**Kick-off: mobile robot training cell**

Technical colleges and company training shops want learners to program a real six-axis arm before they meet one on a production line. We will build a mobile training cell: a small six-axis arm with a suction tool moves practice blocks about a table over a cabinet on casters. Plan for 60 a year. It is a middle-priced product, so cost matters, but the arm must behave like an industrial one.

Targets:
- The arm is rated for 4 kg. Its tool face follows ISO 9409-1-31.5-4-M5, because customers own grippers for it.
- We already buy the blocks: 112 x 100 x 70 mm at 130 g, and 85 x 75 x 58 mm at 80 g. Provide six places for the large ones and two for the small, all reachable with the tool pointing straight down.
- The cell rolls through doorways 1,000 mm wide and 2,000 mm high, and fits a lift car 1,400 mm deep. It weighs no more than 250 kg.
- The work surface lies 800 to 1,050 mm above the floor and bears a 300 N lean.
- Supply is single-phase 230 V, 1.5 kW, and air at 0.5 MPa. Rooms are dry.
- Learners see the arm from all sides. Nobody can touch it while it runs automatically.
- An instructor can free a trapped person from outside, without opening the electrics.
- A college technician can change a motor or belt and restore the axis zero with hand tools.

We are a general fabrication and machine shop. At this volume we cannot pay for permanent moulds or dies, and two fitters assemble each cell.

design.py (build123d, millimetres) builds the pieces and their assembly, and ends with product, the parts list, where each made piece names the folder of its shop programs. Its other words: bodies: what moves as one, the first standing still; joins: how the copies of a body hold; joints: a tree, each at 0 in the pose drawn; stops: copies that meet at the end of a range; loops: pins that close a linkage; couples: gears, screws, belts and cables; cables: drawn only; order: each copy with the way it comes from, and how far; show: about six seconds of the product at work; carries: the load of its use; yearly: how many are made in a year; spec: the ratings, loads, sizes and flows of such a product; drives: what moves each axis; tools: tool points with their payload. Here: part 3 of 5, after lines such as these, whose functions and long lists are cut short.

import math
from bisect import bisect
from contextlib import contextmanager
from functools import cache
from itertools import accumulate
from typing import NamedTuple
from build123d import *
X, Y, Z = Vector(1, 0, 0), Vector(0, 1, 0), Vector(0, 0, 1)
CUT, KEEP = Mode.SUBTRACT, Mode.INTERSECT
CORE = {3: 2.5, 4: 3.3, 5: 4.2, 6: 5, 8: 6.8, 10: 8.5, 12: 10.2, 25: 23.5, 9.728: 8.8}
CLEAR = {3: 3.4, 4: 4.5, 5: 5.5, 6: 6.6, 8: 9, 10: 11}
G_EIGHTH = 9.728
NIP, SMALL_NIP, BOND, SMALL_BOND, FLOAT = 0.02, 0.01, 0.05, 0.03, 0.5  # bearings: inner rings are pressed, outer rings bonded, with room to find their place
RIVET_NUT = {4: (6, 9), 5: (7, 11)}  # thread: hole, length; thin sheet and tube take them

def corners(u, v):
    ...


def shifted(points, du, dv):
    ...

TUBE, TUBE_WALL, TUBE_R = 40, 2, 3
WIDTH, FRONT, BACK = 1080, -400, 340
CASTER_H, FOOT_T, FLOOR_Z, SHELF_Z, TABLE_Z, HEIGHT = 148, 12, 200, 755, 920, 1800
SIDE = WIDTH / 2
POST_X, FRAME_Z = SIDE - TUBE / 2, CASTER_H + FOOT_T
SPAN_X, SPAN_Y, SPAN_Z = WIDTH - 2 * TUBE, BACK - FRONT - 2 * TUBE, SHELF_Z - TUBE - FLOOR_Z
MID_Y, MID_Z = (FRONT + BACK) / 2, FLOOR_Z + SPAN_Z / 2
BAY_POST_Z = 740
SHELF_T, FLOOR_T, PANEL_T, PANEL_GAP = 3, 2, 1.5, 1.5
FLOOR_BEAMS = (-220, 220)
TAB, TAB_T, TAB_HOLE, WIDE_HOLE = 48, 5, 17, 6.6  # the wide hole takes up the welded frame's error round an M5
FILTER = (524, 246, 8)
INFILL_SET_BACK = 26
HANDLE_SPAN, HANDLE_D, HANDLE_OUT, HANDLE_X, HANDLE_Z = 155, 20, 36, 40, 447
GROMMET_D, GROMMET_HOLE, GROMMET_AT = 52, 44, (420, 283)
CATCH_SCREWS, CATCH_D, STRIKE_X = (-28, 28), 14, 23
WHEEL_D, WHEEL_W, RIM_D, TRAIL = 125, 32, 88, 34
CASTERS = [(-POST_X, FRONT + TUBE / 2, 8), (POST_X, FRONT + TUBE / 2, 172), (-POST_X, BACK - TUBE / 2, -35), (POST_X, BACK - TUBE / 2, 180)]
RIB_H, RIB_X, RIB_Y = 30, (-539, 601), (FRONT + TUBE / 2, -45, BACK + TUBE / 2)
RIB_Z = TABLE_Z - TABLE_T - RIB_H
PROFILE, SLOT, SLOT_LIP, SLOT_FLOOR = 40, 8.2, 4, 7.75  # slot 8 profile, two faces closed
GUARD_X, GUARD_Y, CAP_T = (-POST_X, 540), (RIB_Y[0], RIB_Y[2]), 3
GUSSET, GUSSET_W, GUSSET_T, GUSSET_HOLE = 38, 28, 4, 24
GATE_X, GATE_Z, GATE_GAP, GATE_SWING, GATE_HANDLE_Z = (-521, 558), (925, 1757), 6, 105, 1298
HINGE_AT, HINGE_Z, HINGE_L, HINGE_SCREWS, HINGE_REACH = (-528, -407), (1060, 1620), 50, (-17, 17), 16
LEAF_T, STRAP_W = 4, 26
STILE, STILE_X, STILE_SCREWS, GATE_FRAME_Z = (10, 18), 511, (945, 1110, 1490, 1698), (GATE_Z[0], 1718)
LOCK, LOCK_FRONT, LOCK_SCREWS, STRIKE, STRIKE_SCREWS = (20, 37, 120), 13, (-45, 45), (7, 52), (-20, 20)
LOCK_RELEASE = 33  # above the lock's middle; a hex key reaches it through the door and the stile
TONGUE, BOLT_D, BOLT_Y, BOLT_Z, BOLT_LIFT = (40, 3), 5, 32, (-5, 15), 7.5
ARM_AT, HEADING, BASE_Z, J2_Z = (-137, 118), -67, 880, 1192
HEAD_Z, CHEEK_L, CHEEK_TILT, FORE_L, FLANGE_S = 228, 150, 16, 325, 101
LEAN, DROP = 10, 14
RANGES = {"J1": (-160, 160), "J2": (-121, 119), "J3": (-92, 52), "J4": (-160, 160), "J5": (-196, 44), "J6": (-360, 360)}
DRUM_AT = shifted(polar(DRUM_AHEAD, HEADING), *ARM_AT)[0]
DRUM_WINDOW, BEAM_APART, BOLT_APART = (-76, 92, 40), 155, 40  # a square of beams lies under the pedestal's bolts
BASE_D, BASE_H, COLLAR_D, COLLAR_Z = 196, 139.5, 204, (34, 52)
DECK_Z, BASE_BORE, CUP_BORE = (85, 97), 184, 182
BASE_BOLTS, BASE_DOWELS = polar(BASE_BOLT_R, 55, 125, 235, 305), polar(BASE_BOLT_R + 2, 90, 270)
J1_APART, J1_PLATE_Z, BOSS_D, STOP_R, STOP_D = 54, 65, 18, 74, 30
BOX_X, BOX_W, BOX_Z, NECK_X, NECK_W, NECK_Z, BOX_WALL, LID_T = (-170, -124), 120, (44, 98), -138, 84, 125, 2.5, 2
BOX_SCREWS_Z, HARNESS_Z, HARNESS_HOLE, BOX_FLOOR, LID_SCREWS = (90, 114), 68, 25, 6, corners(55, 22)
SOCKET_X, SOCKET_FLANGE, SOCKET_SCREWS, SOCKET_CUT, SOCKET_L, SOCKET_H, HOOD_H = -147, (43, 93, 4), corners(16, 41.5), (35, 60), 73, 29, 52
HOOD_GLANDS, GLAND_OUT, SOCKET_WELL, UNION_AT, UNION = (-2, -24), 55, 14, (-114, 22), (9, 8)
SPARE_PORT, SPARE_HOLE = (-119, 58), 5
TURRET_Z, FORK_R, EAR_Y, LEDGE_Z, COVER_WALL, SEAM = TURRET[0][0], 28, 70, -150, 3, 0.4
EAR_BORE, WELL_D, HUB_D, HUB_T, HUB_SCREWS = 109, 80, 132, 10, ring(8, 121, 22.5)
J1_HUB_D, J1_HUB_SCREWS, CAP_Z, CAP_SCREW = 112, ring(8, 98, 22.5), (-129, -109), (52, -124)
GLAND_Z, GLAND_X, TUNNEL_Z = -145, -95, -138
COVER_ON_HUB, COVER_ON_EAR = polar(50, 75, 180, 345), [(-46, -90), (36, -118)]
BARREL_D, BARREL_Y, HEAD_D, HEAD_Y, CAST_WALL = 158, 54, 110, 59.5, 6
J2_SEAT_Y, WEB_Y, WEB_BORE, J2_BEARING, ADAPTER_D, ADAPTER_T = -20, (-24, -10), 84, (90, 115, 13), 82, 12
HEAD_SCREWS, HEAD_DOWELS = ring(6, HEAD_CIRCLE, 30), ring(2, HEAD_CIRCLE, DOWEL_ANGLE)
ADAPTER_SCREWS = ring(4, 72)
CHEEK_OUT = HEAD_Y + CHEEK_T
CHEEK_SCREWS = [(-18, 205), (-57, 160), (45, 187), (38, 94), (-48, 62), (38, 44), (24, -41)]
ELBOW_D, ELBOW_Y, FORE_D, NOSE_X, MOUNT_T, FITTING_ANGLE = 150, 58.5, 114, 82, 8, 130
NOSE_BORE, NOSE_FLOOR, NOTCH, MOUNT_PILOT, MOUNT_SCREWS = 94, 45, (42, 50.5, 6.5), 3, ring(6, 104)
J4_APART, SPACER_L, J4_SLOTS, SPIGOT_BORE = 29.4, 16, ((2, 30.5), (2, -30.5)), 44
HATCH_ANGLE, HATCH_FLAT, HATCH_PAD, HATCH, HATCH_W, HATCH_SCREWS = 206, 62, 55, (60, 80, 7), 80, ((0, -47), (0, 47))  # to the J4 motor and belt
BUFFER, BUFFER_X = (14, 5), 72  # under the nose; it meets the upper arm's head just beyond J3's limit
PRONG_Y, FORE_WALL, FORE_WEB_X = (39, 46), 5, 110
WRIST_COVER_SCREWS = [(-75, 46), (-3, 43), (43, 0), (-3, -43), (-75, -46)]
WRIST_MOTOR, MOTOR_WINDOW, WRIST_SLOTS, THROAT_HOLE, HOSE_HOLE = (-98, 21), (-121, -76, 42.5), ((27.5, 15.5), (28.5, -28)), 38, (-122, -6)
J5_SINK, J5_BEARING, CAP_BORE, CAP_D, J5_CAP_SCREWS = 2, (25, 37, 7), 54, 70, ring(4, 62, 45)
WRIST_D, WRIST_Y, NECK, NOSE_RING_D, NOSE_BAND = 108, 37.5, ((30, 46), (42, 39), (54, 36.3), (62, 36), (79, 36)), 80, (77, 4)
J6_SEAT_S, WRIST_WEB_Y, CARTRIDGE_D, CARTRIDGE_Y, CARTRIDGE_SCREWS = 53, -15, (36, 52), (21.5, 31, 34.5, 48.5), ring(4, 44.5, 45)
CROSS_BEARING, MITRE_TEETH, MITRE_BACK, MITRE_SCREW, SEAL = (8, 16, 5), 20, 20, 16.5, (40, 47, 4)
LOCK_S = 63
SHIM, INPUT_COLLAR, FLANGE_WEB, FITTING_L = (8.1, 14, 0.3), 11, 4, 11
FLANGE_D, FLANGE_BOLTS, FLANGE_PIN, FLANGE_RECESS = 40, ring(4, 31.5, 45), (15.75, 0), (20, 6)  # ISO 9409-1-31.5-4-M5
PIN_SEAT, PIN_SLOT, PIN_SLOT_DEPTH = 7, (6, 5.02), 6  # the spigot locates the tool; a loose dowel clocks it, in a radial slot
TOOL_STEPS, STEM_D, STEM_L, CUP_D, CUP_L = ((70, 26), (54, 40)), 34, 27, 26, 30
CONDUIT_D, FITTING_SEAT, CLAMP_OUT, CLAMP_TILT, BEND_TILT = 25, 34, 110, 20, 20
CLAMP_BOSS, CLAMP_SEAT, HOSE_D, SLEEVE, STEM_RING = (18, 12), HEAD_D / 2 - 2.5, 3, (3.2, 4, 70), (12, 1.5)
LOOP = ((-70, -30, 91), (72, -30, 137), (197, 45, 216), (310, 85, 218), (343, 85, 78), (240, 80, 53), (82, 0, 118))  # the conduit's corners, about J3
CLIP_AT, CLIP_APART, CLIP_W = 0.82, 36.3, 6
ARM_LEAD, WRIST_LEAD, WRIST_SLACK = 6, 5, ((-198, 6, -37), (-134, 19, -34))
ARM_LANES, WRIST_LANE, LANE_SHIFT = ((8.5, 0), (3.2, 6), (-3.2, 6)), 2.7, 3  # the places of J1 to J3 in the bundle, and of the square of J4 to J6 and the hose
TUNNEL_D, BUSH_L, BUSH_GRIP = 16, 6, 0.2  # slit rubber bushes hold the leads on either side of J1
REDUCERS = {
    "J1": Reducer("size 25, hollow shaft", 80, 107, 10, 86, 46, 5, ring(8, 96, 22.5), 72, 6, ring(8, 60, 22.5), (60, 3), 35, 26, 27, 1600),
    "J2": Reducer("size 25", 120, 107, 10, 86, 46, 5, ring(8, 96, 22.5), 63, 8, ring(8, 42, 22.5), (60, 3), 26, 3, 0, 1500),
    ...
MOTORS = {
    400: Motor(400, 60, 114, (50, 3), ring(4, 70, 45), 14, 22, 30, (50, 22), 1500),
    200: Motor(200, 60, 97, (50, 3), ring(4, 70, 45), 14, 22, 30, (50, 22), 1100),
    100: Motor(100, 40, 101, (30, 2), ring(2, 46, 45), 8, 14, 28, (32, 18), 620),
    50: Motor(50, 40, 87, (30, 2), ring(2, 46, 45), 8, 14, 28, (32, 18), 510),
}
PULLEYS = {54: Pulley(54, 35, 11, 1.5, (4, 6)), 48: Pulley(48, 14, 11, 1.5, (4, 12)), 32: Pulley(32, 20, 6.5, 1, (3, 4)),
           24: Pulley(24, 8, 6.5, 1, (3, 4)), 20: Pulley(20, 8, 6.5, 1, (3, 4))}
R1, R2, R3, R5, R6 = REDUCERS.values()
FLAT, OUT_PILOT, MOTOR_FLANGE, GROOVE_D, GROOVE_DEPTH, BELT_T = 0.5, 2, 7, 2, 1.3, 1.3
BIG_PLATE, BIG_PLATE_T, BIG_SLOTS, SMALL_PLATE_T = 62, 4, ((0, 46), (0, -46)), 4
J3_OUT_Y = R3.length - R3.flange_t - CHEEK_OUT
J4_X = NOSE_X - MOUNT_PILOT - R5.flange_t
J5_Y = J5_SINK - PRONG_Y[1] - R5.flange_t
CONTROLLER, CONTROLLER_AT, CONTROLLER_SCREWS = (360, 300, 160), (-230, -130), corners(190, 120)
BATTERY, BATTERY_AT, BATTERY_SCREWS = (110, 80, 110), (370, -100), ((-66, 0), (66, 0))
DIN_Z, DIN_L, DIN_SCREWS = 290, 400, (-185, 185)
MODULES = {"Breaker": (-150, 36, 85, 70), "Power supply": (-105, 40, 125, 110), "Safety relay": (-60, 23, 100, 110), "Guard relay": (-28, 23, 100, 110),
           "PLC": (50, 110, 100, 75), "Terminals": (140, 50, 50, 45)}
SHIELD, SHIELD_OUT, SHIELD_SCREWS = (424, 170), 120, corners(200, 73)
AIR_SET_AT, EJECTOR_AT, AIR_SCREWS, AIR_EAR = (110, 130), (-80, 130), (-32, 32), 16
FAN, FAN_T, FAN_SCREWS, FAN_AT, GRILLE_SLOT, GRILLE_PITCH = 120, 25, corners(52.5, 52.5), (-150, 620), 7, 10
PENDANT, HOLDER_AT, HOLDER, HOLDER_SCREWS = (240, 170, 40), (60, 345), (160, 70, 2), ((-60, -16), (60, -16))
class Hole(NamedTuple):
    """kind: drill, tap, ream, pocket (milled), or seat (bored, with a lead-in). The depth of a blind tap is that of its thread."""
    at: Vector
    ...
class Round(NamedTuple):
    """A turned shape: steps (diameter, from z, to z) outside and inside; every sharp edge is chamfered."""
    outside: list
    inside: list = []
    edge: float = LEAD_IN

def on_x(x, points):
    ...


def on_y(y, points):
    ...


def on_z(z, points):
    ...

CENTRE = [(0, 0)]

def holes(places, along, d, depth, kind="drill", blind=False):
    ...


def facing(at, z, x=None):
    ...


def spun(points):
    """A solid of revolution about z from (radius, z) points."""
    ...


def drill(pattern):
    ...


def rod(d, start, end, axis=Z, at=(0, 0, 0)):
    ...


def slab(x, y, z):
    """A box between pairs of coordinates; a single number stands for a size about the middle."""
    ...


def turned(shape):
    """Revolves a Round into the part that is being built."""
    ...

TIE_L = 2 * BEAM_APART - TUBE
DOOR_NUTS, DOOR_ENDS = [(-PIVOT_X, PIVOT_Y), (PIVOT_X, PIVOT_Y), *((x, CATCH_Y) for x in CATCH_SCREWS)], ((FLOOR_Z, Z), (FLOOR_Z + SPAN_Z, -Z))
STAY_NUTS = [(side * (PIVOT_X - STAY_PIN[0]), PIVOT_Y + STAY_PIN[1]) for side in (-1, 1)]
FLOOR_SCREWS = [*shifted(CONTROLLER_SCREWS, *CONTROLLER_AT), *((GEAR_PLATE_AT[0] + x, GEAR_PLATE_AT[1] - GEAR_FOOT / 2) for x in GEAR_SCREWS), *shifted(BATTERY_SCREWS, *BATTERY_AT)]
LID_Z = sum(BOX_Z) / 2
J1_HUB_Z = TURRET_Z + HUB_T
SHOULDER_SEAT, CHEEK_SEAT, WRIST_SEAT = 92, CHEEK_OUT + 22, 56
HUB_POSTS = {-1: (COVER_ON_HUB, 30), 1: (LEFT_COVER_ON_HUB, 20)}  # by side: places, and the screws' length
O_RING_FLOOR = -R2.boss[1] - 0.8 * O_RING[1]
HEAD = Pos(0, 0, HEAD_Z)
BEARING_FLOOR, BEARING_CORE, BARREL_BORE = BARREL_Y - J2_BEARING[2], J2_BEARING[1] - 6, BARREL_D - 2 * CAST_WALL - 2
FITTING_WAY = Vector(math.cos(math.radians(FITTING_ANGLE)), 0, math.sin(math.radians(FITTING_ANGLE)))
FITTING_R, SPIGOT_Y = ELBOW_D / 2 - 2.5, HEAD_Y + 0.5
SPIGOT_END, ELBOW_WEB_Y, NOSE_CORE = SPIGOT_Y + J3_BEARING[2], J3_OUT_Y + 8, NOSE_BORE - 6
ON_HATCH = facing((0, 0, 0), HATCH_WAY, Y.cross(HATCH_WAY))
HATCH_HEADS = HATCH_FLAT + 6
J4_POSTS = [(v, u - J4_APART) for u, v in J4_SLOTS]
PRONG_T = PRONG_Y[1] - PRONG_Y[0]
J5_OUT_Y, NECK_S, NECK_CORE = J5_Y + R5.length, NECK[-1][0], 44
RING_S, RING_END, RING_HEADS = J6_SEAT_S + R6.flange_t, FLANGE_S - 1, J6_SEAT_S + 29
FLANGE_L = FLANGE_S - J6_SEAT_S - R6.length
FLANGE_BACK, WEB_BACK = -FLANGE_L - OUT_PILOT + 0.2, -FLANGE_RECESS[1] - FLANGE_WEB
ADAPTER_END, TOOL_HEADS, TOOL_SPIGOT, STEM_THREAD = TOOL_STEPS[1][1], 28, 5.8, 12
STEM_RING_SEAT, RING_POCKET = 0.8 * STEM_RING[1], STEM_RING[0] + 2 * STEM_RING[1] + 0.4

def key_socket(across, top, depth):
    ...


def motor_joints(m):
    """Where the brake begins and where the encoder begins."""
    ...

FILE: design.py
def make_rotor(m):
    """Shaft, magnets, brake disc and code disc."""
    brake, encoder = motor_joints(m)
    with BuildPart() as rotor:
        add(rod(m.shaft, encoder - 8, m.shaft_l))
        chamfer(rotor.edges().group_by(Axis.Z)[-1], 0.3)
        add([rod(m.frame / 2, brake + 5.05, -MOTOR_FLANGE - 2.05), rod(0.72 * m.frame, brake - 7, brake - 4), rod(m.encoder[0] - 10, encoder - 8, encoder - 7)])
        add(slab((m.shaft / 2 - FLAT, 9), 20, (m.pilot[1] + 1, m.shaft_l)), mode=CUT)
        if m.frame == 60:
            drill(holes(on_z(m.shaft_l, CENTRE), -Z, 5, 12))
    return rotor.part


def make_belt(driven, driving, apart):
    """From the driven pulley at the origin along x; it lies on the tips of the teeth."""
    big, small = PULLEYS[driven].outside / 2, PULLEYS[driving].outside / 2
    s = (big - small) / apart
    n = Vector(s, math.sqrt(1 - s * s))
    with BuildPart() as belt:
        for grow, mode in ((BELT_T, Mode.ADD), (0, CUT)):
            p, q = n * (big + grow), X * apart + n * (small + grow)
            with BuildSketch():
                with BuildLine():
                    Line(p, q)
                    ThreePointArc(q, (apart + small + grow, 0), (q.X, -q.Y))
                    Line((q.X, -q.Y), (p.X, -p.Y))
                    ThreePointArc((p.X, -p.Y), (-big - grow, 0), p)
                make_face()
            extrude(amount=4.5 if driven > 32 else 3, both=True, mode=mode)
    return belt.part


def make_mitre_gear():
    """Module 1; the cone's apex is at the origin, and a tooth stands on +x."""
    cone = MITRE_TEETH / 2 * math.sqrt(2)
    bore = (CROSS_BEARING[0] + SMALL_BOND) / 2
    small, out, up = 0.72, (X + Z).normalized(), (X - Z).normalized()
    involute = lambda r: math.tan(a := math.acos(min(cone * math.cos(math.radians(20)) / r, 1))) - a
    flank = [(h, (cone + h) * ((math.pi / 2 - 0.1) / (2 * cone) + involute(cone) - involute(cone + h))) for h in (-1.5, -0.8, -0.4, 0, 0.5, 1)]
    tooth = [out * cone + up * h + Y * w for h, w in flank] + [out * cone + up * h - Y * w for h, w in flank[::-1]]
    root = out * cone - up * 1.25
    with BuildPart() as gear:
        add(spun([(bore, root.Z * small + 0.8), (root.X * small - 0.8, root.Z * small + 0.8), (root.X * small, root.Z * small), (root.X, root.Z), (8, root.Z + root.X - 8), (8, MITRE_BACK), (bore, MITRE_BACK)]))
        one = Solid.make_loft([Wire.make_polygon([p * f for p in tooth]) for f in (small + 0.003, 0.997)], ruled=True)
        add([Rot(0, 0, 360 * k / MITRE_TEETH) * one for k in range(MITRE_TEETH)])
        drill(holes(on_x(8, [(0, MITRE_SCREW)]), -X, 3, 5))
    return gear.part


def make_stop_post():
    with BuildPart() as post:
        turned(Round([(12, DECK_Z[0] - DECK_Z[1], 0), (STOP_D, 0, BASE_H - DECK_Z[1] - 1)]))
        key_socket(8, BASE_H - DECK_Z[1] - 1, 8)
    return post.part


def make_elbow_buffer():
    with BuildPart() as buffer:
        turned(Round([(4, -6, 0), (BUFFER[0], 0, BUFFER[1])]))
    return buffer.part


def make_conduit_clip():
    """Two snap rings, at the origin and on +x; they are drawn shut"""
    with BuildPart() as clip:
        with BuildSketch():
            with Locations((0, 0), (CLIP_APART, 0)):
                Circle(CONDUIT_D / 2 + 1.6)
            Rectangle(CLIP_APART, 6, align=(Align.MIN, Align.CENTER))
            with Locations((0, 0), (CLIP_APART, 0)):
                Circle(CONDUIT_D / 2 + 0.1, mode=CUT)
        extrude(amount=CLIP_W / 2, both=True)
    return clip.part


def make_lead_bush(d, leads):
    """leads: (place, diameter). The slit through which they go in is left out"""
    with BuildPart() as bush:
        with BuildSketch():
            Circle(d / 2 + 2 * BUSH_GRIP)
            for at, size in leads:
                with Locations(at):
                    Circle(size / 2 - BUSH_GRIP / 2, mode=CUT)
        extrude(amount=BUSH_L)
    return bush.part


def make_harness_bush():
    square = shifted(corners(WRIST_LANE, WRIST_LANE), 0, -LANE_SHIFT)
    return make_lead_bush(HARNESS_HOLE, [*((at, ARM_LEAD) for at in ARM_LANES), *zip(square, (WRIST_LEAD, WRIST_LEAD, HOSE_D, WRIST_LEAD))])


def make_tunnel_bush():
    return make_lead_bush(TUNNEL_D, [((u, 0), ARM_LEAD) for u, _ in ARM_LANES[1:]])


def make_lead_plug():
    """A mated pair, on a lead along z."""
    with BuildPart() as plug:
        add([slab(22, 9, 26), slab(6, (4.5, 6), 12)])
        add(rod(WRIST_LEAD + 0.2, -13, 13), mode=CUT)
    return plug.part


def make_conduit_gland():
    with BuildPart() as gland:
        turned(Round([(25, -11, 0), (32, 0, 7), (29, 7, 30)], [(18, -11, 20), (CONDUIT_D + 0.4, 20, 30)]))
    return gland.part


BEND_H, BEND_L = 24, 30
BEND_WAY = Vector(math.cos(math.radians(BEND_TILT)), 0, -math.sin(math.radians(BEND_TILT)))


def make_conduit_bend():
    with BuildPart() as bend:
        add([rod(25, -10, 0), rod(31, 0, 3), rod(28, 3, BEND_H), rod(29, 0, BEND_L, BEND_WAY, Z * BEND_H)])
        with Locations(Z * BEND_H):
            Sphere(14.8)
        add([rod(18, -10, 3), rod(22, 3, BEND_H), rod(21, 0, BEND_L, BEND_WAY, Z * BEND_H), rod(CONDUIT_D + 0.4, BEND_L - 10, BEND_L, BEND_WAY, Z * BEND_H)], mode=CUT)
    return bend.part


CLAMP_L = CLAMP_OUT - CLAMP_SEAT
CLAMP_WAY = Vector(math.cos(math.radians(CLAMP_TILT)), 0, -math.sin(math.radians(CLAMP_TILT)))


def make_conduit_clamp():
    with BuildPart() as clamp:
        add([rod(8, -11, 0), rod(14, 0, CLAMP_L), rod(CONDUIT_D + 11, -8, 8, CLAMP_WAY, Z * CLAMP_L)])
        add(rod(CONDUIT_D + 2, -20, 20, CLAMP_WAY, Z * CLAMP_L), mode=CUT)
    return clamp.part


def make_rotary_fitting():
    with BuildPart() as fitting:
        turned(Round([(5, -FLANGE_WEB, 0), (9.5, 0, FITTING_L)], [(2.5, -FLANGE_WEB, 5), (HOSE_D + 0.1, 5, FITTING_L)], 0.3))
    return fitting.part


def make_suction_cup():
    r = CUP_D / 2
    with BuildPart() as cup:
        add(spun([(2, -7), (G_EIGHTH / 2, -7), (G_EIGHTH / 2, 0), (r - 0.5, 0), (r, 0.5), (r, 22), (r - 1, 24), (r, CUP_L), (r - 1.5, CUP_L), (r - 5, 23), (2, 20)]))
    return cup.part


def make_handle():
    """Its feet stand on z = 0, along x."""
    half, bend = HANDLE_SPAN / 2, 20
    with BuildPart() as handle:
        with BuildLine() as bow:
            FilletPolyline((-half, 0, 0), (-half, 0, HANDLE_OUT), (half, 0, HANDLE_OUT), (half, 0, 0), radius=bend)
        with BuildSketch(Plane((-half, 0, 0))):
            Circle(HANDLE_D / 2)
        sweep(path=bow.line)
        drill(holes(on_z(0, [(-half, 0), (half, 0)]), Z, 6, 13))
    return handle.part


def make_grommet(sheet, bore, hole=GROMMET_HOLE):
    """Snaps into a sheet whose face is z = 0."""
    r, rim = hole / 2, hole / 2 * GROMMET_D / GROMMET_HOLE + (hole < 20)
    with BuildPart() as grommet:
        add(spun([(bore / 2, 3), (rim - 2, 3), (rim, 1.5), (rim, 0), (r, 0), (r, -sheet), (r + 0.7, -sheet), (r - 1, -sheet - 4), (r - 3, -sheet - 4), (r - 3, 0.5), (bore / 2, 0.5)]))
    return grommet.part


def make_blanking_plug():
    with BuildPart() as plug:
        turned(Round([(SPARE_HOLE + 0.06, -4, 0), (8, 0, 1.2)], [], 0.3))
    return plug.part


def make_air_union():
    """Its flange lies under the box's floor, which begins at z = 0."""
    with BuildPart() as union:
        turned(Round([(UNION[0] + 3, -UNION[1], 0), (UNION[0] - 0.3, 0, BOX_FLOOR + 2)], [(4.1, -UNION[1], 0), (HOSE_D + 0.1, 0, BOX_FLOOR + 2)], 0.3))
    return union.part


def make_filter_mat():
    with BuildPart() as mat:
        add(slab(*FILTER[:2], (0, FILTER[2])))
    return mat.part

def make_shield_pillar():
    with BuildPart() as pillar:
        with BuildSketch():
            RegularPolygon(4, 6, major_radius=False)
        extrude(amount=SHIELD_OUT)
        add(rod(4, -8, 0))
        drill([Hole(Z * SHIELD_OUT, -Z, 4, 10)])
    return pillar.part


def make_door_strike():
    """Stands on the door's flange; its face is y = 0."""
    with BuildPart() as strike:
        add([slab(30, (-12, 0), (0, PANEL_T)), slab(30, (-PANEL_T, 0), (0, 7.5))])
    return strike.part


def make_door_catch():
    with BuildPart() as catch:
        add(slab(80, CATCH_D, (0, 12)))
        drill(holes(on_z(0, [(x, 0) for x in CATCH_SCREWS]), Z, CLEAR[5], 12))
    return catch.part


def make_caster_stem():
    with BuildPart() as stem:
        add(spun([(0, -16), (12, -16), (12, -13), (8, -13), (8, -8), (30, -8), (30, -5), (25, 0), (6, 0), (6, 15), (0, 15)]))
    return stem.part


AXLE = Vector(TRAIL, 0, WHEEL_D / 2 - CASTER_H)


def make_caster_fork():
    out = WHEEL_W / 2 + 7
    with BuildPart() as fork:
        with BuildSketch(Plane.XZ) as cheek:
            Polygon((-24, -12), (56, -12), (54, -40), (TRAIL + 11, AXLE.Z - 4), (TRAIL, AXLE.Z - 13), (TRAIL - 11, AXLE.Z - 7), (-18, -36), align=None)
            fillet(cheek.vertices().filter_by(lambda v: v.Y < -20), 8)
        extrude(amount=out, both=True)
        add(slab(300, 2 * out - 6, (-200, -20)), mode=CUT)
        add(spun([(0, -22), (27, -22), (31, -17), (31, -8.05), (0, -8.05)]))
        add(spun([(0, -16.05), (12.05, -16.05), (12.05, -12.95), (8.05, -12.95), (8.05, -8), (0, -8)]), mode=CUT)
        add([rod(12, -out, out, Y, AXLE), *(rod(16, s * out, s * (out + 5), Y, AXLE) for s in (-1, 1))])
    return fork.part


def make_caster_pedal():
    with BuildPart() as pedal:
        with BuildSketch(Plane.XZ):
            with BuildLine():
                Polyline((70, -12), (32, -12), (32, -6), (60, -2))
                ThreePointArc((60, -2), (84, -6), (102, -22))
                Line((102, -22), (99, -24))
                ThreePointArc((99, -24), (86, -15), (70, -12))
            make_face()
        extrude(amount=19, both=True)
    return pedal.part


def make_caster_wheel():
    r, w = RIM_D / 2, WHEEL_W / 2
    side = [(6.05, w + 3.9), (13, w + 3.9), (15, w - 3), (r - 10, w - 6), (r - 8, w - 2), (r - 5, w - 2), (r - 3, w + 0.5), (r, w + 0.5)]
    with BuildPart() as wheel:
        add(spun(side + [(u, -v) for u, v in side[::-1]]))
    return wheel.part


def make_caster_tyre():
    with BuildPart() as tyre:
        Cylinder(WHEEL_D / 2, WHEEL_W)
        fillet(tyre.edges().filter_by(GeomType.CIRCLE), 9)
        Cylinder(RIM_D / 2, WHEEL_W, mode=CUT)
    return tyre.part


def make_gusset():
    """Its legs lie along x and y."""
    with BuildPart() as gusset:
        with BuildSketch():
            with BuildLine():
                Polyline((GUSSET_T, GUSSET), (0, GUSSET), (0, 0), (GUSSET, 0), (GUSSET, GUSSET_T))
                RadiusArc((GUSSET, GUSSET_T), (GUSSET_T, GUSSET), 90)
            make_face()
        extrude(amount=GUSSET_W / 2, both=True)
        add(slab((GUSSET_T, 50), (GUSSET_T, 50), GUSSET_W - 6), mode=CUT)
        drill([Hole(X * GUSSET_HOLE, Y, CLEAR[6], GUSSET_T), Hole(Y * GUSSET_HOLE, X, CLEAR[6], GUSSET_T)])
    return gusset.part


def make_slot_nut(d):
    """z = 0 is the profile's face; it slides along x."""
    with BuildPart() as nut:
        with BuildSketch(Plane.YZ):
            Polygon((-3.9, -1), (-3.9, -SLOT_LIP), (-8, -SLOT_LIP), (-8, -7), (-5, -10), (5, -10), (8, -7), (8, -SLOT_LIP), (3.9, -SLOT_LIP), (3.9, -1), align=None)
        extrude(amount=10, both=True)
        drill([Hole(Z * -1, -Z, d, 9)])
    return nut.part


def make_end_cap():
    with BuildPart() as cap:
        with BuildSketch():
            RectangleRounded(PROFILE, PROFILE, TUBE_R)
        extrude(amount=CAP_T)
        add(rod(CORE[8] + 0.06, -10, 0))
    return cap.part


HINGE_FACE, HINGE_SLOT, HINGE_POST = GUARD_X[0] + PROFILE / 2 - HINGE_AT[0], GUARD_Y[0] - HINGE_AT[1], FRONT - HINGE_AT[1]
GATE_BACK = HINGE_POST - GATE_GAP


def make_hinge_frame_leaf():
    """From the slot in the post's inner face, a strap reaches round to the knuckle in front of the post."""
    out = HINGE_FACE + LEAF_T
    with BuildPart() as leaf:
        add([slab((HINGE_FACE, out), (HINGE_SLOT - 8, HINGE_SLOT + 12), HINGE_L), slab((HINGE_FACE, out), (HINGE_POST - LEAF_T, HINGE_SLOT), STRAP_W)])
        add([slab((-2, out), (HINGE_POST - LEAF_T, HINGE_POST), STRAP_W), rod(8.4, -STRAP_W / 2, STRAP_W / 2), rod(4, -HINGE_L / 2, HINGE_L / 2)])
        drill(holes(on_x(out, [(HINGE_SLOT, z) for z in HINGE_SCREWS]), -X, CLEAR[6], LEAF_T))
    return leaf.part


def make_hinge_door_leaf():
    with BuildPart() as leaf:
        add([rod(8.4, -HINGE_L / 2, HINGE_L / 2), slab((0, HINGE_REACH + 6), (GATE_BACK, GATE_BACK + 5), HINGE_L)])
        add([rod(4.1, -HINGE_L, HINGE_L), slab((-6, HINGE_REACH + 6), (GATE_BACK + 1.5, 9), STRAP_W + 0.1), rod(9, -STRAP_W / 2 - 0.05, STRAP_W / 2 + 0.05)], mode=CUT)
        drill(holes(on_y(GATE_BACK, [(HINGE_REACH, z) for z in HINGE_SCREWS]), Y, 5, 5))
    return leaf.part


LOCK_X, TONGUE_X, STILE_BACK = (-PROFILE / 2 - LOCK[0], -PROFILE / 2), STILE_X - GUARD_X[1], STILE[1] - GATE_GAP
LOCK_HOLES = on_x(LOCK_X[1] - LEAF_T, [(PROFILE / 2, z) for z in LOCK_SCREWS])


def make_gate_catch():
    """The guard lock, on the post's inner face behind the stile; the post's front is y = 0."""
    with BuildPart() as catch:
        add(slab(LOCK_X, (LOCK_FRONT, LOCK_FRONT + LOCK[1]), LOCK[2]))
        add([slab(200, (0, STILE_BACK + STRIKE[0]), STRIKE[1] + 4), Pos(TONGUE_X, 0) * slab(STILE[0] + 2, (0, TONGUE[0] + 1), TONGUE[1] + 2)], mode=CUT)
        add(rod(BOLT_D + 0.1, BOLT_Z[0], BOLT_Z[1] + BOLT_LIFT, at=(TONGUE_X, BOLT_Y, 0)), mode=CUT)
        drill(holes(LOCK_HOLES, X, CLEAR[6], LEAF_T) + holes(LOCK_HOLES, -X, 11.5, LOCK[0]))
        drill(holes(on_y(LOCK_FRONT, [(TONGUE_X, LOCK_RELEASE)]), Y, 4.7, 8))  # manual release
    return catch.part


def make_gate_bolt():
    with BuildPart() as bolt:
        turned(Round([(BOLT_D, *BOLT_Z)]))
    return bolt.part


def make_gate_strike():
    """The lock's coded tongue, on the back of the stile."""
    with BuildPart() as strike:
        add([slab(STILE[0], (STILE_BACK, STILE_BACK + STRIKE[0]), STRIKE[1]), slab(STILE[0], (STILE_BACK, TONGUE[0]), TONGUE[1])])
        drill([Hole(Vector(0, BOLT_Y, -TONGUE[1]), Z, BOLT_D + 1, 2 * TONGUE[1]), *holes(on_y(STILE_BACK, [(0, z) for z in STRIKE_SCREWS]), Y, 5, STRIKE[0])])
    return strike.part


def make_controller():
    """Its sockets face +y."""
    length, depth, high = CONTROLLER
    with BuildPart() as case:
        add(slab(length, depth, (0, high)))
        fillet(case.edges().filter_by(Axis.Y).group_by(Axis.Z)[-1], 5)
        add(slab(length + 40, depth - 30, (0, 2)))
        add([rod(26, depth / 2, depth / 2 + 16, Y, (x, 0, 90)) for x in CONTROLLER_SOCKETS])
        add([slab((x - 3, x + 3), (-depth / 2, 3 - depth / 2), (30, 130)) for x in range(-150, 0, 14)], mode=CUT)
        add([rod(22, -depth / 2 - 14, 0, Y, (120, 0, 110)), rod(38, -depth / 2 - 26, -depth / 2 - 14, Y, (120, 0, 110))])  # stop button
        drill(holes(on_z(0, CONTROLLER_SCREWS), Z, CLEAR[5], 2))
    return case.part


CONTROLLER_SOCKETS = (-150, -110, -65, -25, 15, 70, 130)  # motors, encoders, pendant, brakes, signals, stop circuit, mains


def make_battery():
    length, depth, high = BATTERY
    with BuildPart() as battery:
        add([slab(length, depth, (0, high)), slab(length + 44, depth / 2, (0, 2))])
        drill(holes(on_z(0, BATTERY_SCREWS), Z, CLEAR[5], 2))
    return battery.part


def make_pendant():
    with BuildPart() as pendant:
        with BuildSketch():
            RectangleRounded(*PENDANT[:2], 25)
        extrude(amount=PENDANT[2])
        fillet(pendant.edges().group_by(Axis.Z)[-1], 8)
        add(slab((-100, 50), 110, (38, 40)), mode=CUT)
        add([rod(20, 40, 50, at=(88, 52, 0)), rod(34, 50, 60, at=(88, 52, 0)), rod(16, 80, 100, Y, (0, 0, 20))])
    return pendant.part


def make_pendant_holder():
    """A trough against the panel; the pendant stands on y = 0."""
    wide, high, t = HOLDER
    with BuildPart() as holder:
        add([slab(wide, (-28, high), (0, t)), slab(wide, (-t, high / 2), (0, PENDANT[2] + 2 * t + 1))])
        add(slab(wide, (0, high), (t, PENDANT[2] + t + 1)), mode=CUT)
        drill(holes(on_z(0, HOLDER_SCREWS), Z, CLEAR[5], t))
    return holder.part


def make_din_rail():
    """EN 60715, 35 x 7.5."""
    with BuildPart() as rail:
        with BuildSketch(Plane.YZ):
            half = [(13.5, 0), (13.5, 6.5), (17.5, 6.5), (17.5, 7.5), (12.5, 7.5), (12.5, 1)]
            Polygon(*half, *((-u, v) for u, v in half[::-1]), align=None)
        extrude(amount=DIN_L / 2, both=True)
        drill(holes(on_z(0, [(x, 0) for x in DIN_SCREWS]), Z, CLEAR[4], 1))
    return rail.part


def make_module(name):
    """Clips on the rail; its terminals are on the shoulders above and below."""
    _, width, height, depth = MODULES[name]
    with BuildPart() as module:
        add([slab(width, height, (4, 0.7 * depth)), slab(width, 0.55 * height, (4, depth))])
        add([slab(width, 35, (6.5, 7.5)), slab(width, 34, (0, 6.5)), slab(width, (-17.5, -15), (7, 24)), slab(width, (-20.5, -19), (0, 24))], mode=CUT)  # hook and sprung latch
    return module.part


def make_air_set():
    with BuildPart() as unit:
        add([slab(80, 44, (0, 3)), slab(44, 44, (3, 52)), rod(36, -100, 0, Y, Z * 28), rod(30, 0, 56, Y, Z * 28), rod(38, 52, 66), rod(14, -36, 36, X, Z * 28)])
        drill(holes(on_z(0, [(x, AIR_EAR) for x in AIR_SCREWS]), Z, CLEAR[4], 3))
    return unit.part


def make_ejector():
    with BuildPart() as unit:
        add([slab(80, 44, (0, 3)), slab(46, 60, (3, 44)), slab(30, 30, (44, 60)), rod(12, -32, 32, X, Z * 28), rod(16, -56, 0, Y, Z * 24)])
        drill(holes(on_z(0, [(x, AIR_EAR) for x in AIR_SCREWS]), Z, CLEAR[4], 3))
    return unit.part


def make_fan():
    with BuildPart() as fan:
        with BuildSketch():
            RectangleRounded(FAN, FAN, 6)
            Circle(FAN / 2 - 3, mode=CUT)
            Circle(22)
            with Locations(FAN_SCREWS):
                Circle(4 / 2, mode=CUT)
        extrude(amount=FAN_T)
        add([Rot(0, 0, a) * Pos(39, 0, 12) * Rot(35, 0, 0) * slab(37.5, 24, 1.2) for a in range(0, 360, 60)])
    return fan.part


def make_panel_part(d, head, high, behind):
    """A head in front of the panel, on z = 0, and a threaded barrel behind it."""
    with BuildPart() as part:
        turned(Round([(d - 3, -behind, -14), (d, -14, 0), (d + 7, 0, 5), (0.6 * head, 5, high / 2), (head, high / 2, high)], [], 1))
    return part.part


def make_arm_socket():
    """The bulkhead housing with its inserts, under the box's floor at z = 0."""
    wide, long, t = SOCKET_FLANGE
    with BuildPart() as socket:
        add([slab(wide, long, (-t, 0)), slab(wide, SOCKET_L, (-SOCKET_H, 0))])
        fillet(socket.edges().filter_by(Axis.Z), 4)
        add(slab(*SOCKET_CUT, (-SOCKET_WELL, 0)), mode=CUT)
        drill(holes(on_z(0, SOCKET_SCREWS), -Z, CLEAR[4], t))
    return socket.part


def make_robot_plug():
    """The hood, with a gland for each of the two robot cables; its locking levers are left out."""
    with BuildPart() as plug:
        add(slab(SOCKET_FLANGE[0], SOCKET_L, (-SOCKET_H - HOOD_H, -SOCKET_H)))
        fillet(plug.edges().filter_by(Axis.Z), 4)
        add([rod(20, -GLAND_OUT, 0, Y, Z * (z - BOX_Z[0])) for z in HOOD_GLANDS])
    return plug.part


# ================================================================ putting it together
# Every screw and set screw of the arm goes in with thread locker.
places, bodies, joints, couples, drives, joins, stops, loops, cables, order = {}, {"frame": []}, [], [], [], [], [], [], [], []
_open = [order]
ORIGIN = Vector(0, 0, 0)


class Link:
    """A body, with the frame in which things are placed on it."""

    def __init__(self, body, place=Location()):
        self.body, self.place = body, place

    def at(self, place, body=None):
        return Link(body or self.body, self.place * place)

    def point(self, p=ORIGIN):
        return [round(v, 3) for v in (self.place * Pos(*Vector(p))).position]

    def way(self, v):
        return [round(c, 6) for c in ((self.place * Pos(*Vector(v))).position - self.place.position).normalized()]

    def copy(self, piece, place=Location()):
        places.setdefault(piece, []).append(self.place * place)
        name = f"{piece}-{len(places[piece])}"
        bodies.setdefault(self.body, []).append(name)
        return name

    def step(self, names, way=Z, travel=60):
        """way may be a list of moves, from its place outward."""
        moves = {"path": [[c * v.length for c in self.way(v)] for v in way]} if isinstance(way, list) else {"from": self.way(way), "travel": travel}
        _open[-1].append({"put": names, **moves})

    def put(self, piece, place=Location(), way=Z, travel=60, join=None, to=()):
        name = self.copy(piece, place)
        self.step([name], way, travel)
        joins.extend([name, other, join] for other in to)
        return name

    def screws(self, size, points, way=Z, kind="Screw", travel=None, then=None):
        names, travel = [self.copy(f"{kind} M{size[0]}x{size[1]}", facing(p, way)) for p in points], travel or size[1] + 2
        self.step(names, [way * travel, then] if then else way, travel)
        return names

    def rivet_nuts(self, d, points, way, sheet):
        names = [self.copy(f"Rivet nut M{d}", facing(p, way)) for p in points]
        self.step(names, way, RIVET_NUT[d][1] + 2)
        joins.extend([name, sheet, "crimp"] for name in names)

    @contextmanager
    def group(self, name, way=Z, travel=150):
        """What is put inside is built aside, then goes in as one."""
        steps = []
        _open.append(steps)
        yield
        _open.pop()
        _open[-1].append({"group": name, "steps": steps})
        self.step([f"@{name}"], way, travel)

    def hinge(self, name, body, axis=Z, **words):
        joints.append({"name": name, "type": "hinge", "on": self.body, "moves": body, "at": self.point(), "axis": self.way(axis), **words})


world = Link("frame")
base = world.at(Pos(*ARM_AT, BASE_Z) * Rot(0, 0, HEADING))
turret = base.at(Pos(0, 0, J2_Z - BASE_Z), "turret")
upper = turret.at(Rot(0, LEAN, 0), "upper arm")
cheek = upper.at(HEAD * Rot(0, CHEEK_TILT, 0))
elbow = cheek.at(Pos(0, 0, CHEEK_L) * Rot(0, DROP - LEAN - CHEEK_TILT, 0), "elbow")
fore = elbow.at(Pos(FORE_L, 0, 0), "forearm")
wrist = fore.at(Rot(0, -DROP, 0), "wrist")
tool = wrist.at(facing((0, 0, -FLANGE_S), -Z, X), "flange")
AXES = {"J1": (base, turret, Z), "J2": (turret, upper, Y), "J3": (cheek.at(Pos(0, 0, CHEEK_L)), elbow, Y), "J4": (elbow, fore, X), "J5": (fore, wrist, Y), "J6": (wrist, tool, -Z)}
for _name, (_on, _moves, _axis) in AXES.items():  # the ranges are the arm's own; the controller's zone limits keep it off guard and table
    _on.hinge(_name, _moves.body, _axis, range=list(RANGES[_name]))

# Motor watts, rated and peak torque at the joint, degrees a second at 6000 rpm; J2 at its reducer's 5600.
# Torques are the motor's through belt and reducer at 70 %, or the reducer's own limits where those are lower.
RATINGS = {"J1": (400, 80, 178, 400), "J2": (400, 106, 217, 280), "J3": (200, 44, 107, 360), "J4": (100, 14, 30, 337), "J5": (50, 11.8, 30, 337), "J6": (50, 5.5, 9, 720)}


def fit_reducer(joint, kind, housing, output, turn=0):
    """Returns the link that turns with its wave generator."""
    shaft = housing.at(Rot(0, 0, turn), f"{joint} input")
    names = [housing.copy(f"{kind} circular spline"), housing.copy(f"{kind} reducer seal"), output.copy(f"{kind} flexspline"), shaft.copy(f"{kind} wave generator")]
    housing.step(names, Z, 90)
    housing.hinge(f"{joint} input", shaft.body)
    on, moves, axis = AXES[joint]
    sense = round(Vector(on.way(axis)).dot(Vector(housing.way(Z)))) * (1 if output.body == moves.body else -1)
    couples.append({"follows": f"{joint} input", "drive": joint, "ratio": -sense * REDUCERS[kind].ratio, "between": [names[3], names[2]], "unit": True})
    if REDUCERS[kind] in (R1, R5):
        output.put("J1 cable tube" if kind == "J1" else "Wrist cable tube", Pos(0, 0, REDUCERS[kind].length), Z, 90)
    return shaft


def fit_motor(joint, seat, screw, body=None):
    """Returns the link that turns with its rotor."""
    watts, rated, peak, speed = RATINGS[joint]
    rotor = seat.at(Location(), body or f"{joint} rotor")
    names = [seat.copy(f"{watts} W {part}") for part in ("stator", "brake", "encoder")] + [rotor.copy(f"{watts} W rotor")]
    seat.step(names, -Z, 40)
    seat.screws(screw, on_z(-MOTOR_FLANGE, MOTORS[watts].screws), -Z)
    if not body:
        seat.hinge(f"{joint} rotor", rotor.body)
    drives.append({"joint": joint, "by": [names[0], names[3]], "rated": rated, "peak": peak, "speed": speed, "brake": True, **({"with": "J5"} if joint == "J6" else {})})
    return rotor


def shaft_of(link):
    return next(name for name in bodies[link.body] if any(word in name for word in ("rotor", "wave generator", "Cross shaft")))


def fit_mitre_gear(shaft):
    """A shim against the shaft's shoulder sets its mounting distance; it is fixed like a pulley."""
    shaft.put("Gear shim", Pos(0, 0, MITRE_BACK), -Z, 20)
    name = shaft.put("Mitre gear", Location(), -Z, 20, "glue", [shaft_of(shaft)])
    shaft.screws((3, 4), on_x(8 - FLAT, [(0, MITRE_SCREW)]), X, "Set screw")
    return name


def fit_pulley(shaft, teeth, middle, flange_way, way):
    """middle: z of the teeth's middle; the set screw bears on the shaft's flat, and retaining compound keeps the bore from fretting."""
    p = PULLEYS[teeth]
    name = shaft.put(f"Pulley {teeth}", facing(Z * middle + flange_way * p.middle, -flange_way, X), way, 30, "glue", [shaft_of(shaft)])
    shaft.screws(p.set_screw, on_x(p.bore / 2 - FLAT + p.set_screw[1], [(0, middle)]), X, "Set screw")
    return name


def fit_belt_motor(joint, plate, piece, teeth, middle, turn, travel):
    """Motor, plate and pulley go in as one; the pulley's flange faces away from the driven one's."""
    with plate.group(f"{joint} motor", -Z if joint in ("J1", "J4") else Z, travel):
        plate.put(piece)
        rotor = fit_motor(joint, plate.at(Rot(0, 0, turn)), (4, 12))
        return fit_pulley(rotor, teeth, middle, -Z if joint in ("J1", "J4") else Z, Z)


def fit_belt(joint, link, driven, driving, drive=None):
    name = link.copy(f"{joint} belt")
    _open[-1].append({"put": [name], "in_place": "wound"})
    couples.append({"follows": f"{joint} rotor", "drive": drive or f"{joint} input", "between": [driving, driven], "belt": name})


def fit_bearing(size, housing, seat, inner_body, way=Z, travel=30):
    outer, inner = housing.copy(f"{size} outer ring"), housing.at(Location(), inner_body).copy(f"{size} inner ring")
    housing.step([outer, inner], way, travel)
    joins.append([outer, seat, "glue"])  # retaining compound: a warm aluminium seat would lose a press fit
    return inner


def build_base():
    housing = base.put("Base")
    joins.extend([base.put("Dowel 6x20", Pos(x, y, -10), -Z, 22), housing, "press"] for x, y in BASE_DOWELS)
    base.put("Harness bush", facing((1 - BASE_D / 2, 0, HARNESS_Z), X, -Z), -X, 15, "press", [housing])
    seat = base.at(Pos(0, 0, DECK_Z[1]))
    middle = -R1.shaft_l + 1 + PULLEYS[54].width / 2
    with seat.group("J1 reducer", Z, 90):
        driven = fit_pulley(fit_reducer("J1", "J1", seat, seat.at(Location(), "turret")), 54, middle, Z, -Z)
    seat.screws((5, 20), on_z(R1.flange_t, R1.screws))
    seat.put("Stop post", Pos(-STOP_R, 0, 0))
    plate = base.at(facing((J1_APART, 0, J1_PLATE_Z - BIG_PLATE_T), Z, -X))
    driving = fit_belt_motor("J1", plate, "Large motor plate", 48, DECK_Z[1] + middle - J1_PLATE_Z + BIG_PLATE_T, 180, 100)
    plate.screws((5, 12), on_z(0, BIG_SLOTS), -Z)
    fit_belt("J1", seat.at(Pos(0, 0, middle)), driven, driving)


def build_shoulder():
    with turret.group("turret", Z, 60):
        fork = turret.put("Turret")
        turret.put("Tunnel bush", facing((0, CAP_SCREW[0], TUNNEL_Z), Y, X), Y, 70, "press", [fork])
        turret.put("J1 hub", Pos(0, 0, TURRET_Z), -Z, 30)
        turret.screws((5, 20), on_z(TURRET_Z, J1_HUB_SCREWS), -Z)
        turret.screws((10, 16), on_z(TURRET_Z, [(STOP_R, 0)]), -Z)  # meets the stop post 2 degrees beyond J1's limits
    turret.screws((6, 20), on_z(J1_HUB_Z + 4, R1.out_screws))
    turret.put("Conduit gland", facing((GLAND_X, 0, GLAND_Z), -X), -X, 20)
    with upper.group("upper arm", Z, 170):
        arm = upper.put("Upper arm")
        inner = fit_bearing("6818", upper.at(facing(Y * BEARING_FLOOR, Y)), arm, "turret")
        for side in (-1, 1):
            for at in on_y(side * (HEAD_Y - 10), HEAD_DOWELS):
                cheek.put("Dowel 6x20", facing(at, Y * side), Y * side, 22, "press", [arm])
        upper.put("Conduit clamp", facing((-CLAMP_SEAT, 0, HEAD_Z), -X, Z), -X, 20)
    turret.put("J2 bearing hub", facing(Y * EAR_Y, Y, X), Y, 45, "press", [inner])
    turret.screws((5, 20), on_y(EAR_Y + HUB_T, HUB_SCREWS), Y)
    on_axis = facing(Y * J2_SEAT_Y, -Y, -Z)
    seat = upper.at(on_axis)
    with seat.group("J2 drive", Z, 220):
        shaft = fit_reducer("J2", "J2", seat, turret.at(on_axis))
        seat.put("Adapter O-ring", Pos(0, 0, (O_RING_FLOOR - R2.boss[1]) / 2), -Z, 15)
        seat.put("Motor adapter", Location(), -Z, 20)
        seat.screws((4, 20), on_z(-ADAPTER_T, ADAPTER_SCREWS), -Z)
        fit_motor("J2", seat.at(Pos(0, 0, -ADAPTER_T)), (4, 16), shaft.body)
        shaft.screws((5, 12), on_z(MOTORS[400].shaft_l - ADAPTER_T + 3, CENTRE))
        turret.at(on_axis).put("Sealing cap", Pos(0, 0, R2.length - 2), Z, 10, "press", ["J2 flexspline-1"])
    seat.screws((5, 20), on_z(R2.flange_t, R2.screws))
    turret.put("J2 drive hub", facing(Y * -EAR_Y, -Y, X), -Y, 30)
    turret.screws((5, 20), on_y(-EAR_Y - HUB_T, HUB_SCREWS), -Y)
    turret.screws((8, 25), on_y(-EAR_Y - HUB_T, R2.out_screws), -Y)


def build_elbow():
    cheek.put("Right cheek plate", Location(), -Y, 30)
    cheek.screws((5, 20), on_y(-CHEEK_OUT, HEAD_SCREWS), -Y)
    on_axis = facing(Y * (J3_OUT_Y - R3.length), Y, X)
    seat = cheek.at(Pos(0, 0, CHEEK_L) * on_axis)
    middle = -0.5 - PULLEYS[48].middle
    with seat.group("J3 reducer", -Z, 60):
        driven = fit_pulley(fit_reducer("J3", "J3", seat, elbow.at(on_axis)), 48, middle, Z, -Z)
    seat.screws((5, 16), on_z(0, R3.screws), -Z)
    housing = elbow.put("Elbow", Location(), Y, 130)
    elbow.screws((6, 16), on_y(ELBOW_WEB_Y, R3.out_screws), Y)
    with cheek.group("left cheek", Y, 30):
        inner = fit_bearing("6812", cheek.at(facing((0, SPIGOT_Y, CHEEK_L), Y)), cheek.put("Left cheek plate"), "elbow", -Z)
    joins.append([inner, housing, "press"])
    cheek.screws((5, 20), on_y(CHEEK_OUT, HEAD_SCREWS), Y)
    plate = cheek.at(facing(Y * -CHEEK_OUT, -Y, Z))
    driving = fit_belt_motor("J3", plate, "Large motor plate", 48, R3.flange_t - middle, 0, 120)
    plate.screws((5, 12), on_z(BIG_PLATE_T, BIG_SLOTS))
    fit_belt("J3", cheek.at(facing(Y * (middle - CHEEK_OUT - R3.flange_t), -Y, Z)), driven, driving)
    elbow.put("Conduit bend", facing(FITTING_WAY * FITTING_R, FITTING_WAY, Y.cross(FITTING_WAY)), FITTING_WAY, 20)
    elbow.put("Elbow buffer", facing((BUFFER_X, 0, -FORE_D / 2), -Z), -Z, 10)


SMALL_MIDDLE = -0.5 - PULLEYS[32].middle


def build_forearm():
    mount = elbow.at(facing(X * NOSE_X, X, Y))
    seat = mount.at(Pos(0, 0, J4_X - NOSE_X))
    plate_x = NOSE_X - MOUNT_PILOT - SPACER_L - SMALL_PLATE_T
    with mount.group("J4 drive", Z, 140):
        mount.put("J4 mount")
        with seat.group("J4 reducer", -Z, 45):
            driven = fit_pulley(fit_reducer("J4", "Wrist", seat, seat.at(Location(), "forearm")), 32, SMALL_MIDDLE, Z, -Z)
        seat.screws((3, 12), on_z(0, R5.screws), -Z)
        mount.step([mount.copy("Spacer", Pos(u, v, -MOUNT_PILOT - SPACER_L)) for u, v in J4_POSTS], -Z, 20)
        plate = elbow.at(facing((plate_x, 0, -J4_APART), X, Z))
        driving = fit_belt_motor("J4", plate, "J4 motor plate", 24, J4_X + SMALL_MIDDLE - plate_x, 180, 30)
        plate.screws((4, 30), on_z(0, J4_SLOTS), -Z)
        fit_belt("J4", seat.at(Pos(0, 0, SMALL_MIDDLE) * Rot(0, 0, -90)), driven, driving)
    mount.screws((4, 12), on_z(MOUNT_T - 4.5, MOUNT_SCREWS))
    fore.put("Forearm", Location(), X, 30)
    fore.screws((4, 14), on_x(FORE_WEB_X - FORE_L, R5.out_screws), X)


def build_wrist():
    housing = wrist.put("Wrist", Location(), X, 125)
    on_axis = facing(Y * J5_Y, Y, X)
    seat = fore.at(on_axis)
    with seat.group("J5 reducer", -Z, 45):
        j5_pulley = fit_pulley(fit_reducer("J5", "Wrist", seat, wrist.at(on_axis)), 32, SMALL_MIDDLE, Z, -Z)
    seat.screws((3, 8), on_z(0, R5.screws), -Z)
    wrist.screws((4, 12), on_y(WRIST_WEB_Y, R5.out_screws), Y)
    wrist.put("Hose grommet", facing(Y * J5_OUT_Y, Y), Y, 80, "press", [housing])  # shuts the mitre gears' grease in, away from the J5 belt
    across = wrist.at(facing(ORIGIN, Y, X))
    cross = wrist.at(facing(ORIGIN, Y, -Z), "J6 cross shaft")
    belt_y = -J5_Y - SMALL_MIDDLE
    with across.group("gear cartridge", Z, 55):
        cartridge = across.put("Gear cartridge")
        with across.group("cross shaft", -Z, 45):  # each bearing is pressed on by its inner ring, with the shaft's bare gear end on the anvil
            spindle = cross.put("Cross shaft")
            first = fit_bearing("688", across.at(Pos(0, 0, CARTRIDGE_Y[0])), cartridge, cross.body, travel=45)
        second = fit_bearing("688", across.at(Pos(0, 0, CARTRIDGE_Y[3] - CROSS_BEARING[2])), cartridge, cross.body)
        joins.extend([inner, spindle, "press"] for inner in (first, second))
        pinion = fit_mitre_gear(cross)
        j6_pulley = fit_pulley(cross, 20, belt_y, -Z, Z)
    across.hinge("J6 cross shaft", cross.body)
    across.screws((3, 12), on_z(CARTRIDGE_Y[2], CARTRIDGE_SCREWS))
    cap = fore.at(facing(Y * PRONG_Y[1], Y, X))
    with cap.group("J5 bearing", Z, 30):
        joins.append([fit_bearing("6805", cap.at(Pos(0, 0, -PRONG_T)), cap.put("J5 bearing cap"), "wrist", -Z), cartridge, "press"])
    cap.screws((3, 8), on_z(3, J5_CAP_SCREWS))
    down = wrist.at(facing(ORIGIN, -Z, X))
    seat = down.at(Pos(0, 0, J6_SEAT_S))
    with down.group("J6 reducer", Z, 85):
        shaft = fit_reducer("J6", "J6", seat, seat.at(Location(), "flange"), 180 / MITRE_TEETH).at(Pos(0, 0, -J6_SEAT_S))
        seat.at(Location(), "flange").put("Hose sleeve", Pos(0, 0, R6.length - 2 - SLEEVE[2]), Z, SLEEVE[2] + 5, "glue", ["J6 flexspline-1"])  # keeps the hose off the fast shaft
        wheel = fit_mitre_gear(shaft)
    couples.append({"follows": "J6 cross shaft", "drive": "J6 input", "ratio": -1, "between": [pinion, wheel]})
    nose = down.put("Nose ring", Location(), Z, 35)
    down.screws((4, 35), on_z(RING_HEADS, R6.screws))
    down.put("Flange seal", Pos(0, 0, RING_END - SEAL[2]), Z, 15, "press", [nose])
    wrist.screws((4, 4), on_x(NECK[-1][1], [(0, -LOCK_S)]), X, "Set screw")  # bears on the nose ring
    for hand in (-1, 1):  # each is mated outside a motor window, on the lead's slack, and pushed in
        start, end = (Vector(x, hand * y, hand * z) for x, y, z in WRIST_SLACK)
        middle = (start + end) / 2
        moves = [Vector(0, -middle.Y, -middle.Z), X * (WRIST_MOTOR[0] - middle.X), Y * 90]
        fore.put("Lead plug", facing(middle, end - start, (end - start).cross(Vector(0, middle.Y, middle.Z))), moves)
    # J5 carries the mitre gears round, so the J6 motor turns with J5 too; the couples leave that share out
    for joint, side, teeth, driven, drive in (("J5", -1, 24, j5_pulley, None), ("J6", 1, 20, j6_pulley, "J6 cross shaft")):
        plate = fore.at(facing((WRIST_MOTOR[0], side * PRONG_Y[1], -side * WRIST_MOTOR[1]), Y * side, X))
        driving = fit_belt_motor(joint, plate, "Wrist motor plate", teeth, belt_y - PRONG_Y[1], 0, 110)
        plate.screws((4, 12), on_z(SMALL_PLATE_T, WRIST_SLOTS))
        fit_belt(joint, fore.at(facing(Y * side * belt_y, Y * side, (WRIST_MOTOR[0], 0, -side * WRIST_MOTOR[1]))), driven, driving, drive)
    with tool.group("tool flange", Z, 30):  # the hose is drawn out, plugged in, and drawn back
        tool.put("Tool flange")
        tool.put("Rotary fitting", facing(Z * WEB_BACK, -Z), -Z, 20)
    tool.screws((3, 16), on_z(10 - FLANGE_L, R6.out_screws))


CLIP = Vector(LOOP[0]) + (Vector(LOOP[1]) - Vector(LOOP[0])) * CLIP_AT


def close_arm():
    turret.put("Turret cap", Location(), [Z * 16, X * 150])
    for side in (-1, 1):
        turret.screws((4, 16), [Vector(0, side * CAP_SCREW[0], CAP_SCREW[1])], Y * side, travel=40)
    hatch = elbow.at(ON_HATCH)
    hatch.put("Elbow cover", Location(), Z, 30)
    hatch.screws((4, 12), on_z(HATCH_HEADS, HATCH_SCREWS))
    for side, hand in ((-1, "Right"), (1, "Left")):
        way = Y * side
        turret.put(f"{hand} shoulder cover", Location(), way, 50)
        points, length = HUB_POSTS[side]
        turret.screws((4, length), on_y(side * (EAR_Y + HUB_T + length - 8), points), way)
        turret.screws((4, 30), on_y(side * SHOULDER_SEAT, COVER_ON_EAR), way)
        cheek.put(f"{hand} cheek cover", Location(), way, 40)
        cheek.screws((4, 30), on_y(side * CHEEK_SEAT, CHEEK_SCREWS), way)
        fore.put("Wrist cover", Rot(90 - 90 * side, 0, 0), way, 30)
        fore.screws((3, 16), on_y(side * WRIST_SEAT, WRIST_COVER_SCREWS), way)
    along, back = (CLIP - Vector(LOOP[0])).normalized(), Vector(LOOP[-1]) - CLIP
    elbow.put("Conduit clip", facing(CLIP, along, back - along * back.dot(along)) * Rot(0, 0, 1), Z, 60)


def fit_panel_part(link, piece, d, sheet):
    """Goes through a sheet that lies under z = 0, and takes a nut."""
    link.put(piece, Location(), Z, 60)
    link.put(f"Lock nut M{d}", Pos(0, 0, -sheet - 5), -Z, 45)


lid = base.at(facing((BOX_X[0] - LID_T, 0, LID_Z), X, Y))

def fit_box_and_tool():
    floor = base.at(Pos(SOCKET_X, 0, BOX_Z[0]))
    with base.group("connector box", [X * -2, Z * 10, X * -90]):
        box = base.put("Connector box")
        for at in on_z(0, SOCKET_SCREWS):
            floor.put("Insert", facing(at, -Z), -Z, 10, "press", [box])
        base.put("Air union", Pos(*UNION_AT, BOX_Z[0]), -Z, 12, "glue", [box])  # epoxy, as a printed hole is too rough for a press fit
        base.put("Blanking plug", facing(*on_y(-NECK_W / 2, [SPARE_PORT]), -Y), -Y, 8, "press", [box])
    base.screws((4, 16), on_x(-108, [(0, z) for z in BOX_SCREWS_Z]), -X)
    floor.step([floor.copy("Arm socket"), floor.copy("Robot plug")], [Z * -42, X * -300])
    floor.screws((4, 12), on_z(-SOCKET_FLANGE[2], SOCKET_SCREWS), -Z, travel=100, then=X * -300)
    lid.put("Box lid", Location(), -Z, 40)
    lid.step([lid.copy("Tapping screw", facing(at, -Z)) for at in on_z(0, LID_SCREWS)], -Z, 12)
    with tool.group("tool adapter", Z, 25):
        adapter = tool.put("Tool adapter")
        tool.put("Dowel 5x12", Pos(*FLANGE_PIN, PIN_SLOT_DEPTH - 12), -Z, 14, "rests", [adapter])  # tolerance h8: slides in the flange, and pulls out by hand
        tool.put("Spigot O-ring", Pos(0, 0, STEM_RING_SEAT / 2 - FLANGE_RECESS[1]), -Z, 10)
    tool.screws((5, 35), on_z(TOOL_HEADS, FLANGE_BOLTS), travel=55)
    tool.put("Stem O-ring", Pos(0, 0, ADAPTER_END - STEM_RING_SEAT / 2), Z, 10)
    tool.put("Tool stem", Pos(0, 0, ADAPTER_END), Z, 20)
    tool.put("Suction cup", Pos(0, 0, ADAPTER_END + STEM_L), Z, 12)


PANELS = {"Vent panel": (facing((PANEL_T - SIDE, MID_Y, MID_Z), -X, -Y), SPAN_Y), "Right panel": (facing((SIDE - PANEL_T, MID_Y, MID_Z), X, Y), SPAN_Y),
          "Rear panel": (facing((0, BACK - PANEL_T, MID_Z), Y, -X), SPAN_X)}


def weld_frame():
    def weld(piece, place, way, *to):
        return world.put(piece, place, way, 60, "weld", to)  # MIG

    def cross_rail(x, z, *to):
        return weld("Cross rail", facing((x, FRONT + TUBE, z), Y, X), Z, *to)

    levels, rear_y = (FRAME_Z + TUBE / 2, SHELF_Z - TUBE / 2), BACK - TUBE / 2
    front = [weld("Front post", Pos(-POST_X, RIB_Y[0], FRAME_Z), Z)]
    left = [weld("Cross rail", facing((-POST_X, FRONT + TUBE, z), Y, X), Y, front[0]) for z in levels]
    rear = [weld("Rear post", Pos(-POST_X, rear_y, FRAME_Z), Y, *left)]
    rails = [weld("Front rail", facing((-way * SPAN_X / 2, RIB_Y[0], z), X * way, Y), X, front[0]) for z, way in zip(levels, (1, -1))]
    backs = [weld("Rear rail", facing((-SPAN_X / 2, rear_y, z), X, Y), X, rear[0]) for z in levels]
    front.append(weld("Front post", Pos(POST_X, RIB_Y[0], FRAME_Z), X, *rails))
    rear.append(weld("Rear post", Pos(POST_X, rear_y, FRAME_Z), X, *backs))
    right = [weld("Cross rail", facing((POST_X, FRONT + TUBE, z), Y, X), X, front[1], rear[1]) for z in levels]
    floor_beams = [cross_rail(x, levels[0] - FLOOR_T, rails[0], backs[0]) for x in FLOOR_BEAMS]
    (x, y), z = DRUM_AT, levels[1] - SHELF_T
    shelf_beams = [weld("Pedestal beam", facing((x + k * BEAM_APART, FRONT + TUBE, z), Y, X), Z, rails[1], backs[1]) for k in (-1, 1)]
    shelf_beams += [weld("Pedestal tie", facing((x - TIE_L / 2, y + k * BEAM_APART, z), X, -Y), Z, *shelf_beams) for k in (-1, 1)]
    for (x, y, _), post in zip(CASTERS, front + rear):
        weld("Post foot", Pos(x, y, CASTER_H), -Z, post)
    floor = weld("Floor", Pos(0, 0, FLOOR_Z - FLOOR_T), Z, rails[0], backs[0], left[0], right[0], *floor_beams)
    weld("Shelf", Pos(0, 0, SHELF_Z - SHELF_T), Z, rails[1], backs[1], left[1], right[1], *shelf_beams)
    bay = [weld("Bay post", Pos(x, RIB_Y[2], BAY_POST_Z), Y, post) for x, post in zip((-POST_X, POST_X), rear)]
    weld("Bay infill", facing((INFILL_SET_BACK - SIDE, FRONT + TUBE, SHELF_Z), X, Y), -X, front[0], bay[0])
    for y, posts in ((RIB_Y[0], front), (RIB_Y[2], bay)):
        for side, post in zip((-1, 1), posts):
            weld("Table bracket", facing((side * SPAN_X / 2, y, RIB_Z), -Z, X * side), X * -side, post)
    for (place, span), beams in zip(PANELS.values(), (left, right, backs)):
        for k, (u, v) in enumerate(corners(-span / 2, -SPAN_Z / 2)):
            world.at(place).put("Panel tab", Pos(u, v, -TAB_T) * Rot(0, 0, 90 * k), Z, 20, "weld", [beams[k // 2]])
    world.rivet_nuts(5, on_z(FLOOR_Z, FLOOR_SCREWS), Z, floor)
    for rail, (z, way) in zip(rails, DOOR_ENDS):
        world.rivet_nuts(5, on_z(z, DOOR_NUTS), way, rail)
    world.rivet_nuts(5, on_z(FLOOR_Z, STAY_NUTS), Z, rails[0])  # in the upper rail these two holes vent the welds


def fit_casters():
    for k, (x, y, turn) in enumerate(CASTERS, 1):
        stem = world.at(Pos(x, y, CASTER_H) * Rot(0, 0, turn))
        fork = stem.at(Location(), f"caster fork {k}")
        axle = fork.at(facing(AXLE, Y))
        wheel = axle.at(Location(), f"caster wheel {k}")
        stem.step([stem.copy("Caster stem"), fork.copy("Caster fork"), fork.copy("Caster pedal"), wheel.copy("Caster wheel"), wheel.copy("Caster tyre")], -Z, 30)
        stem.hinge(f"swivel {k}", fork.body)
        axle.hinge(f"wheel {k}", wheel.body)
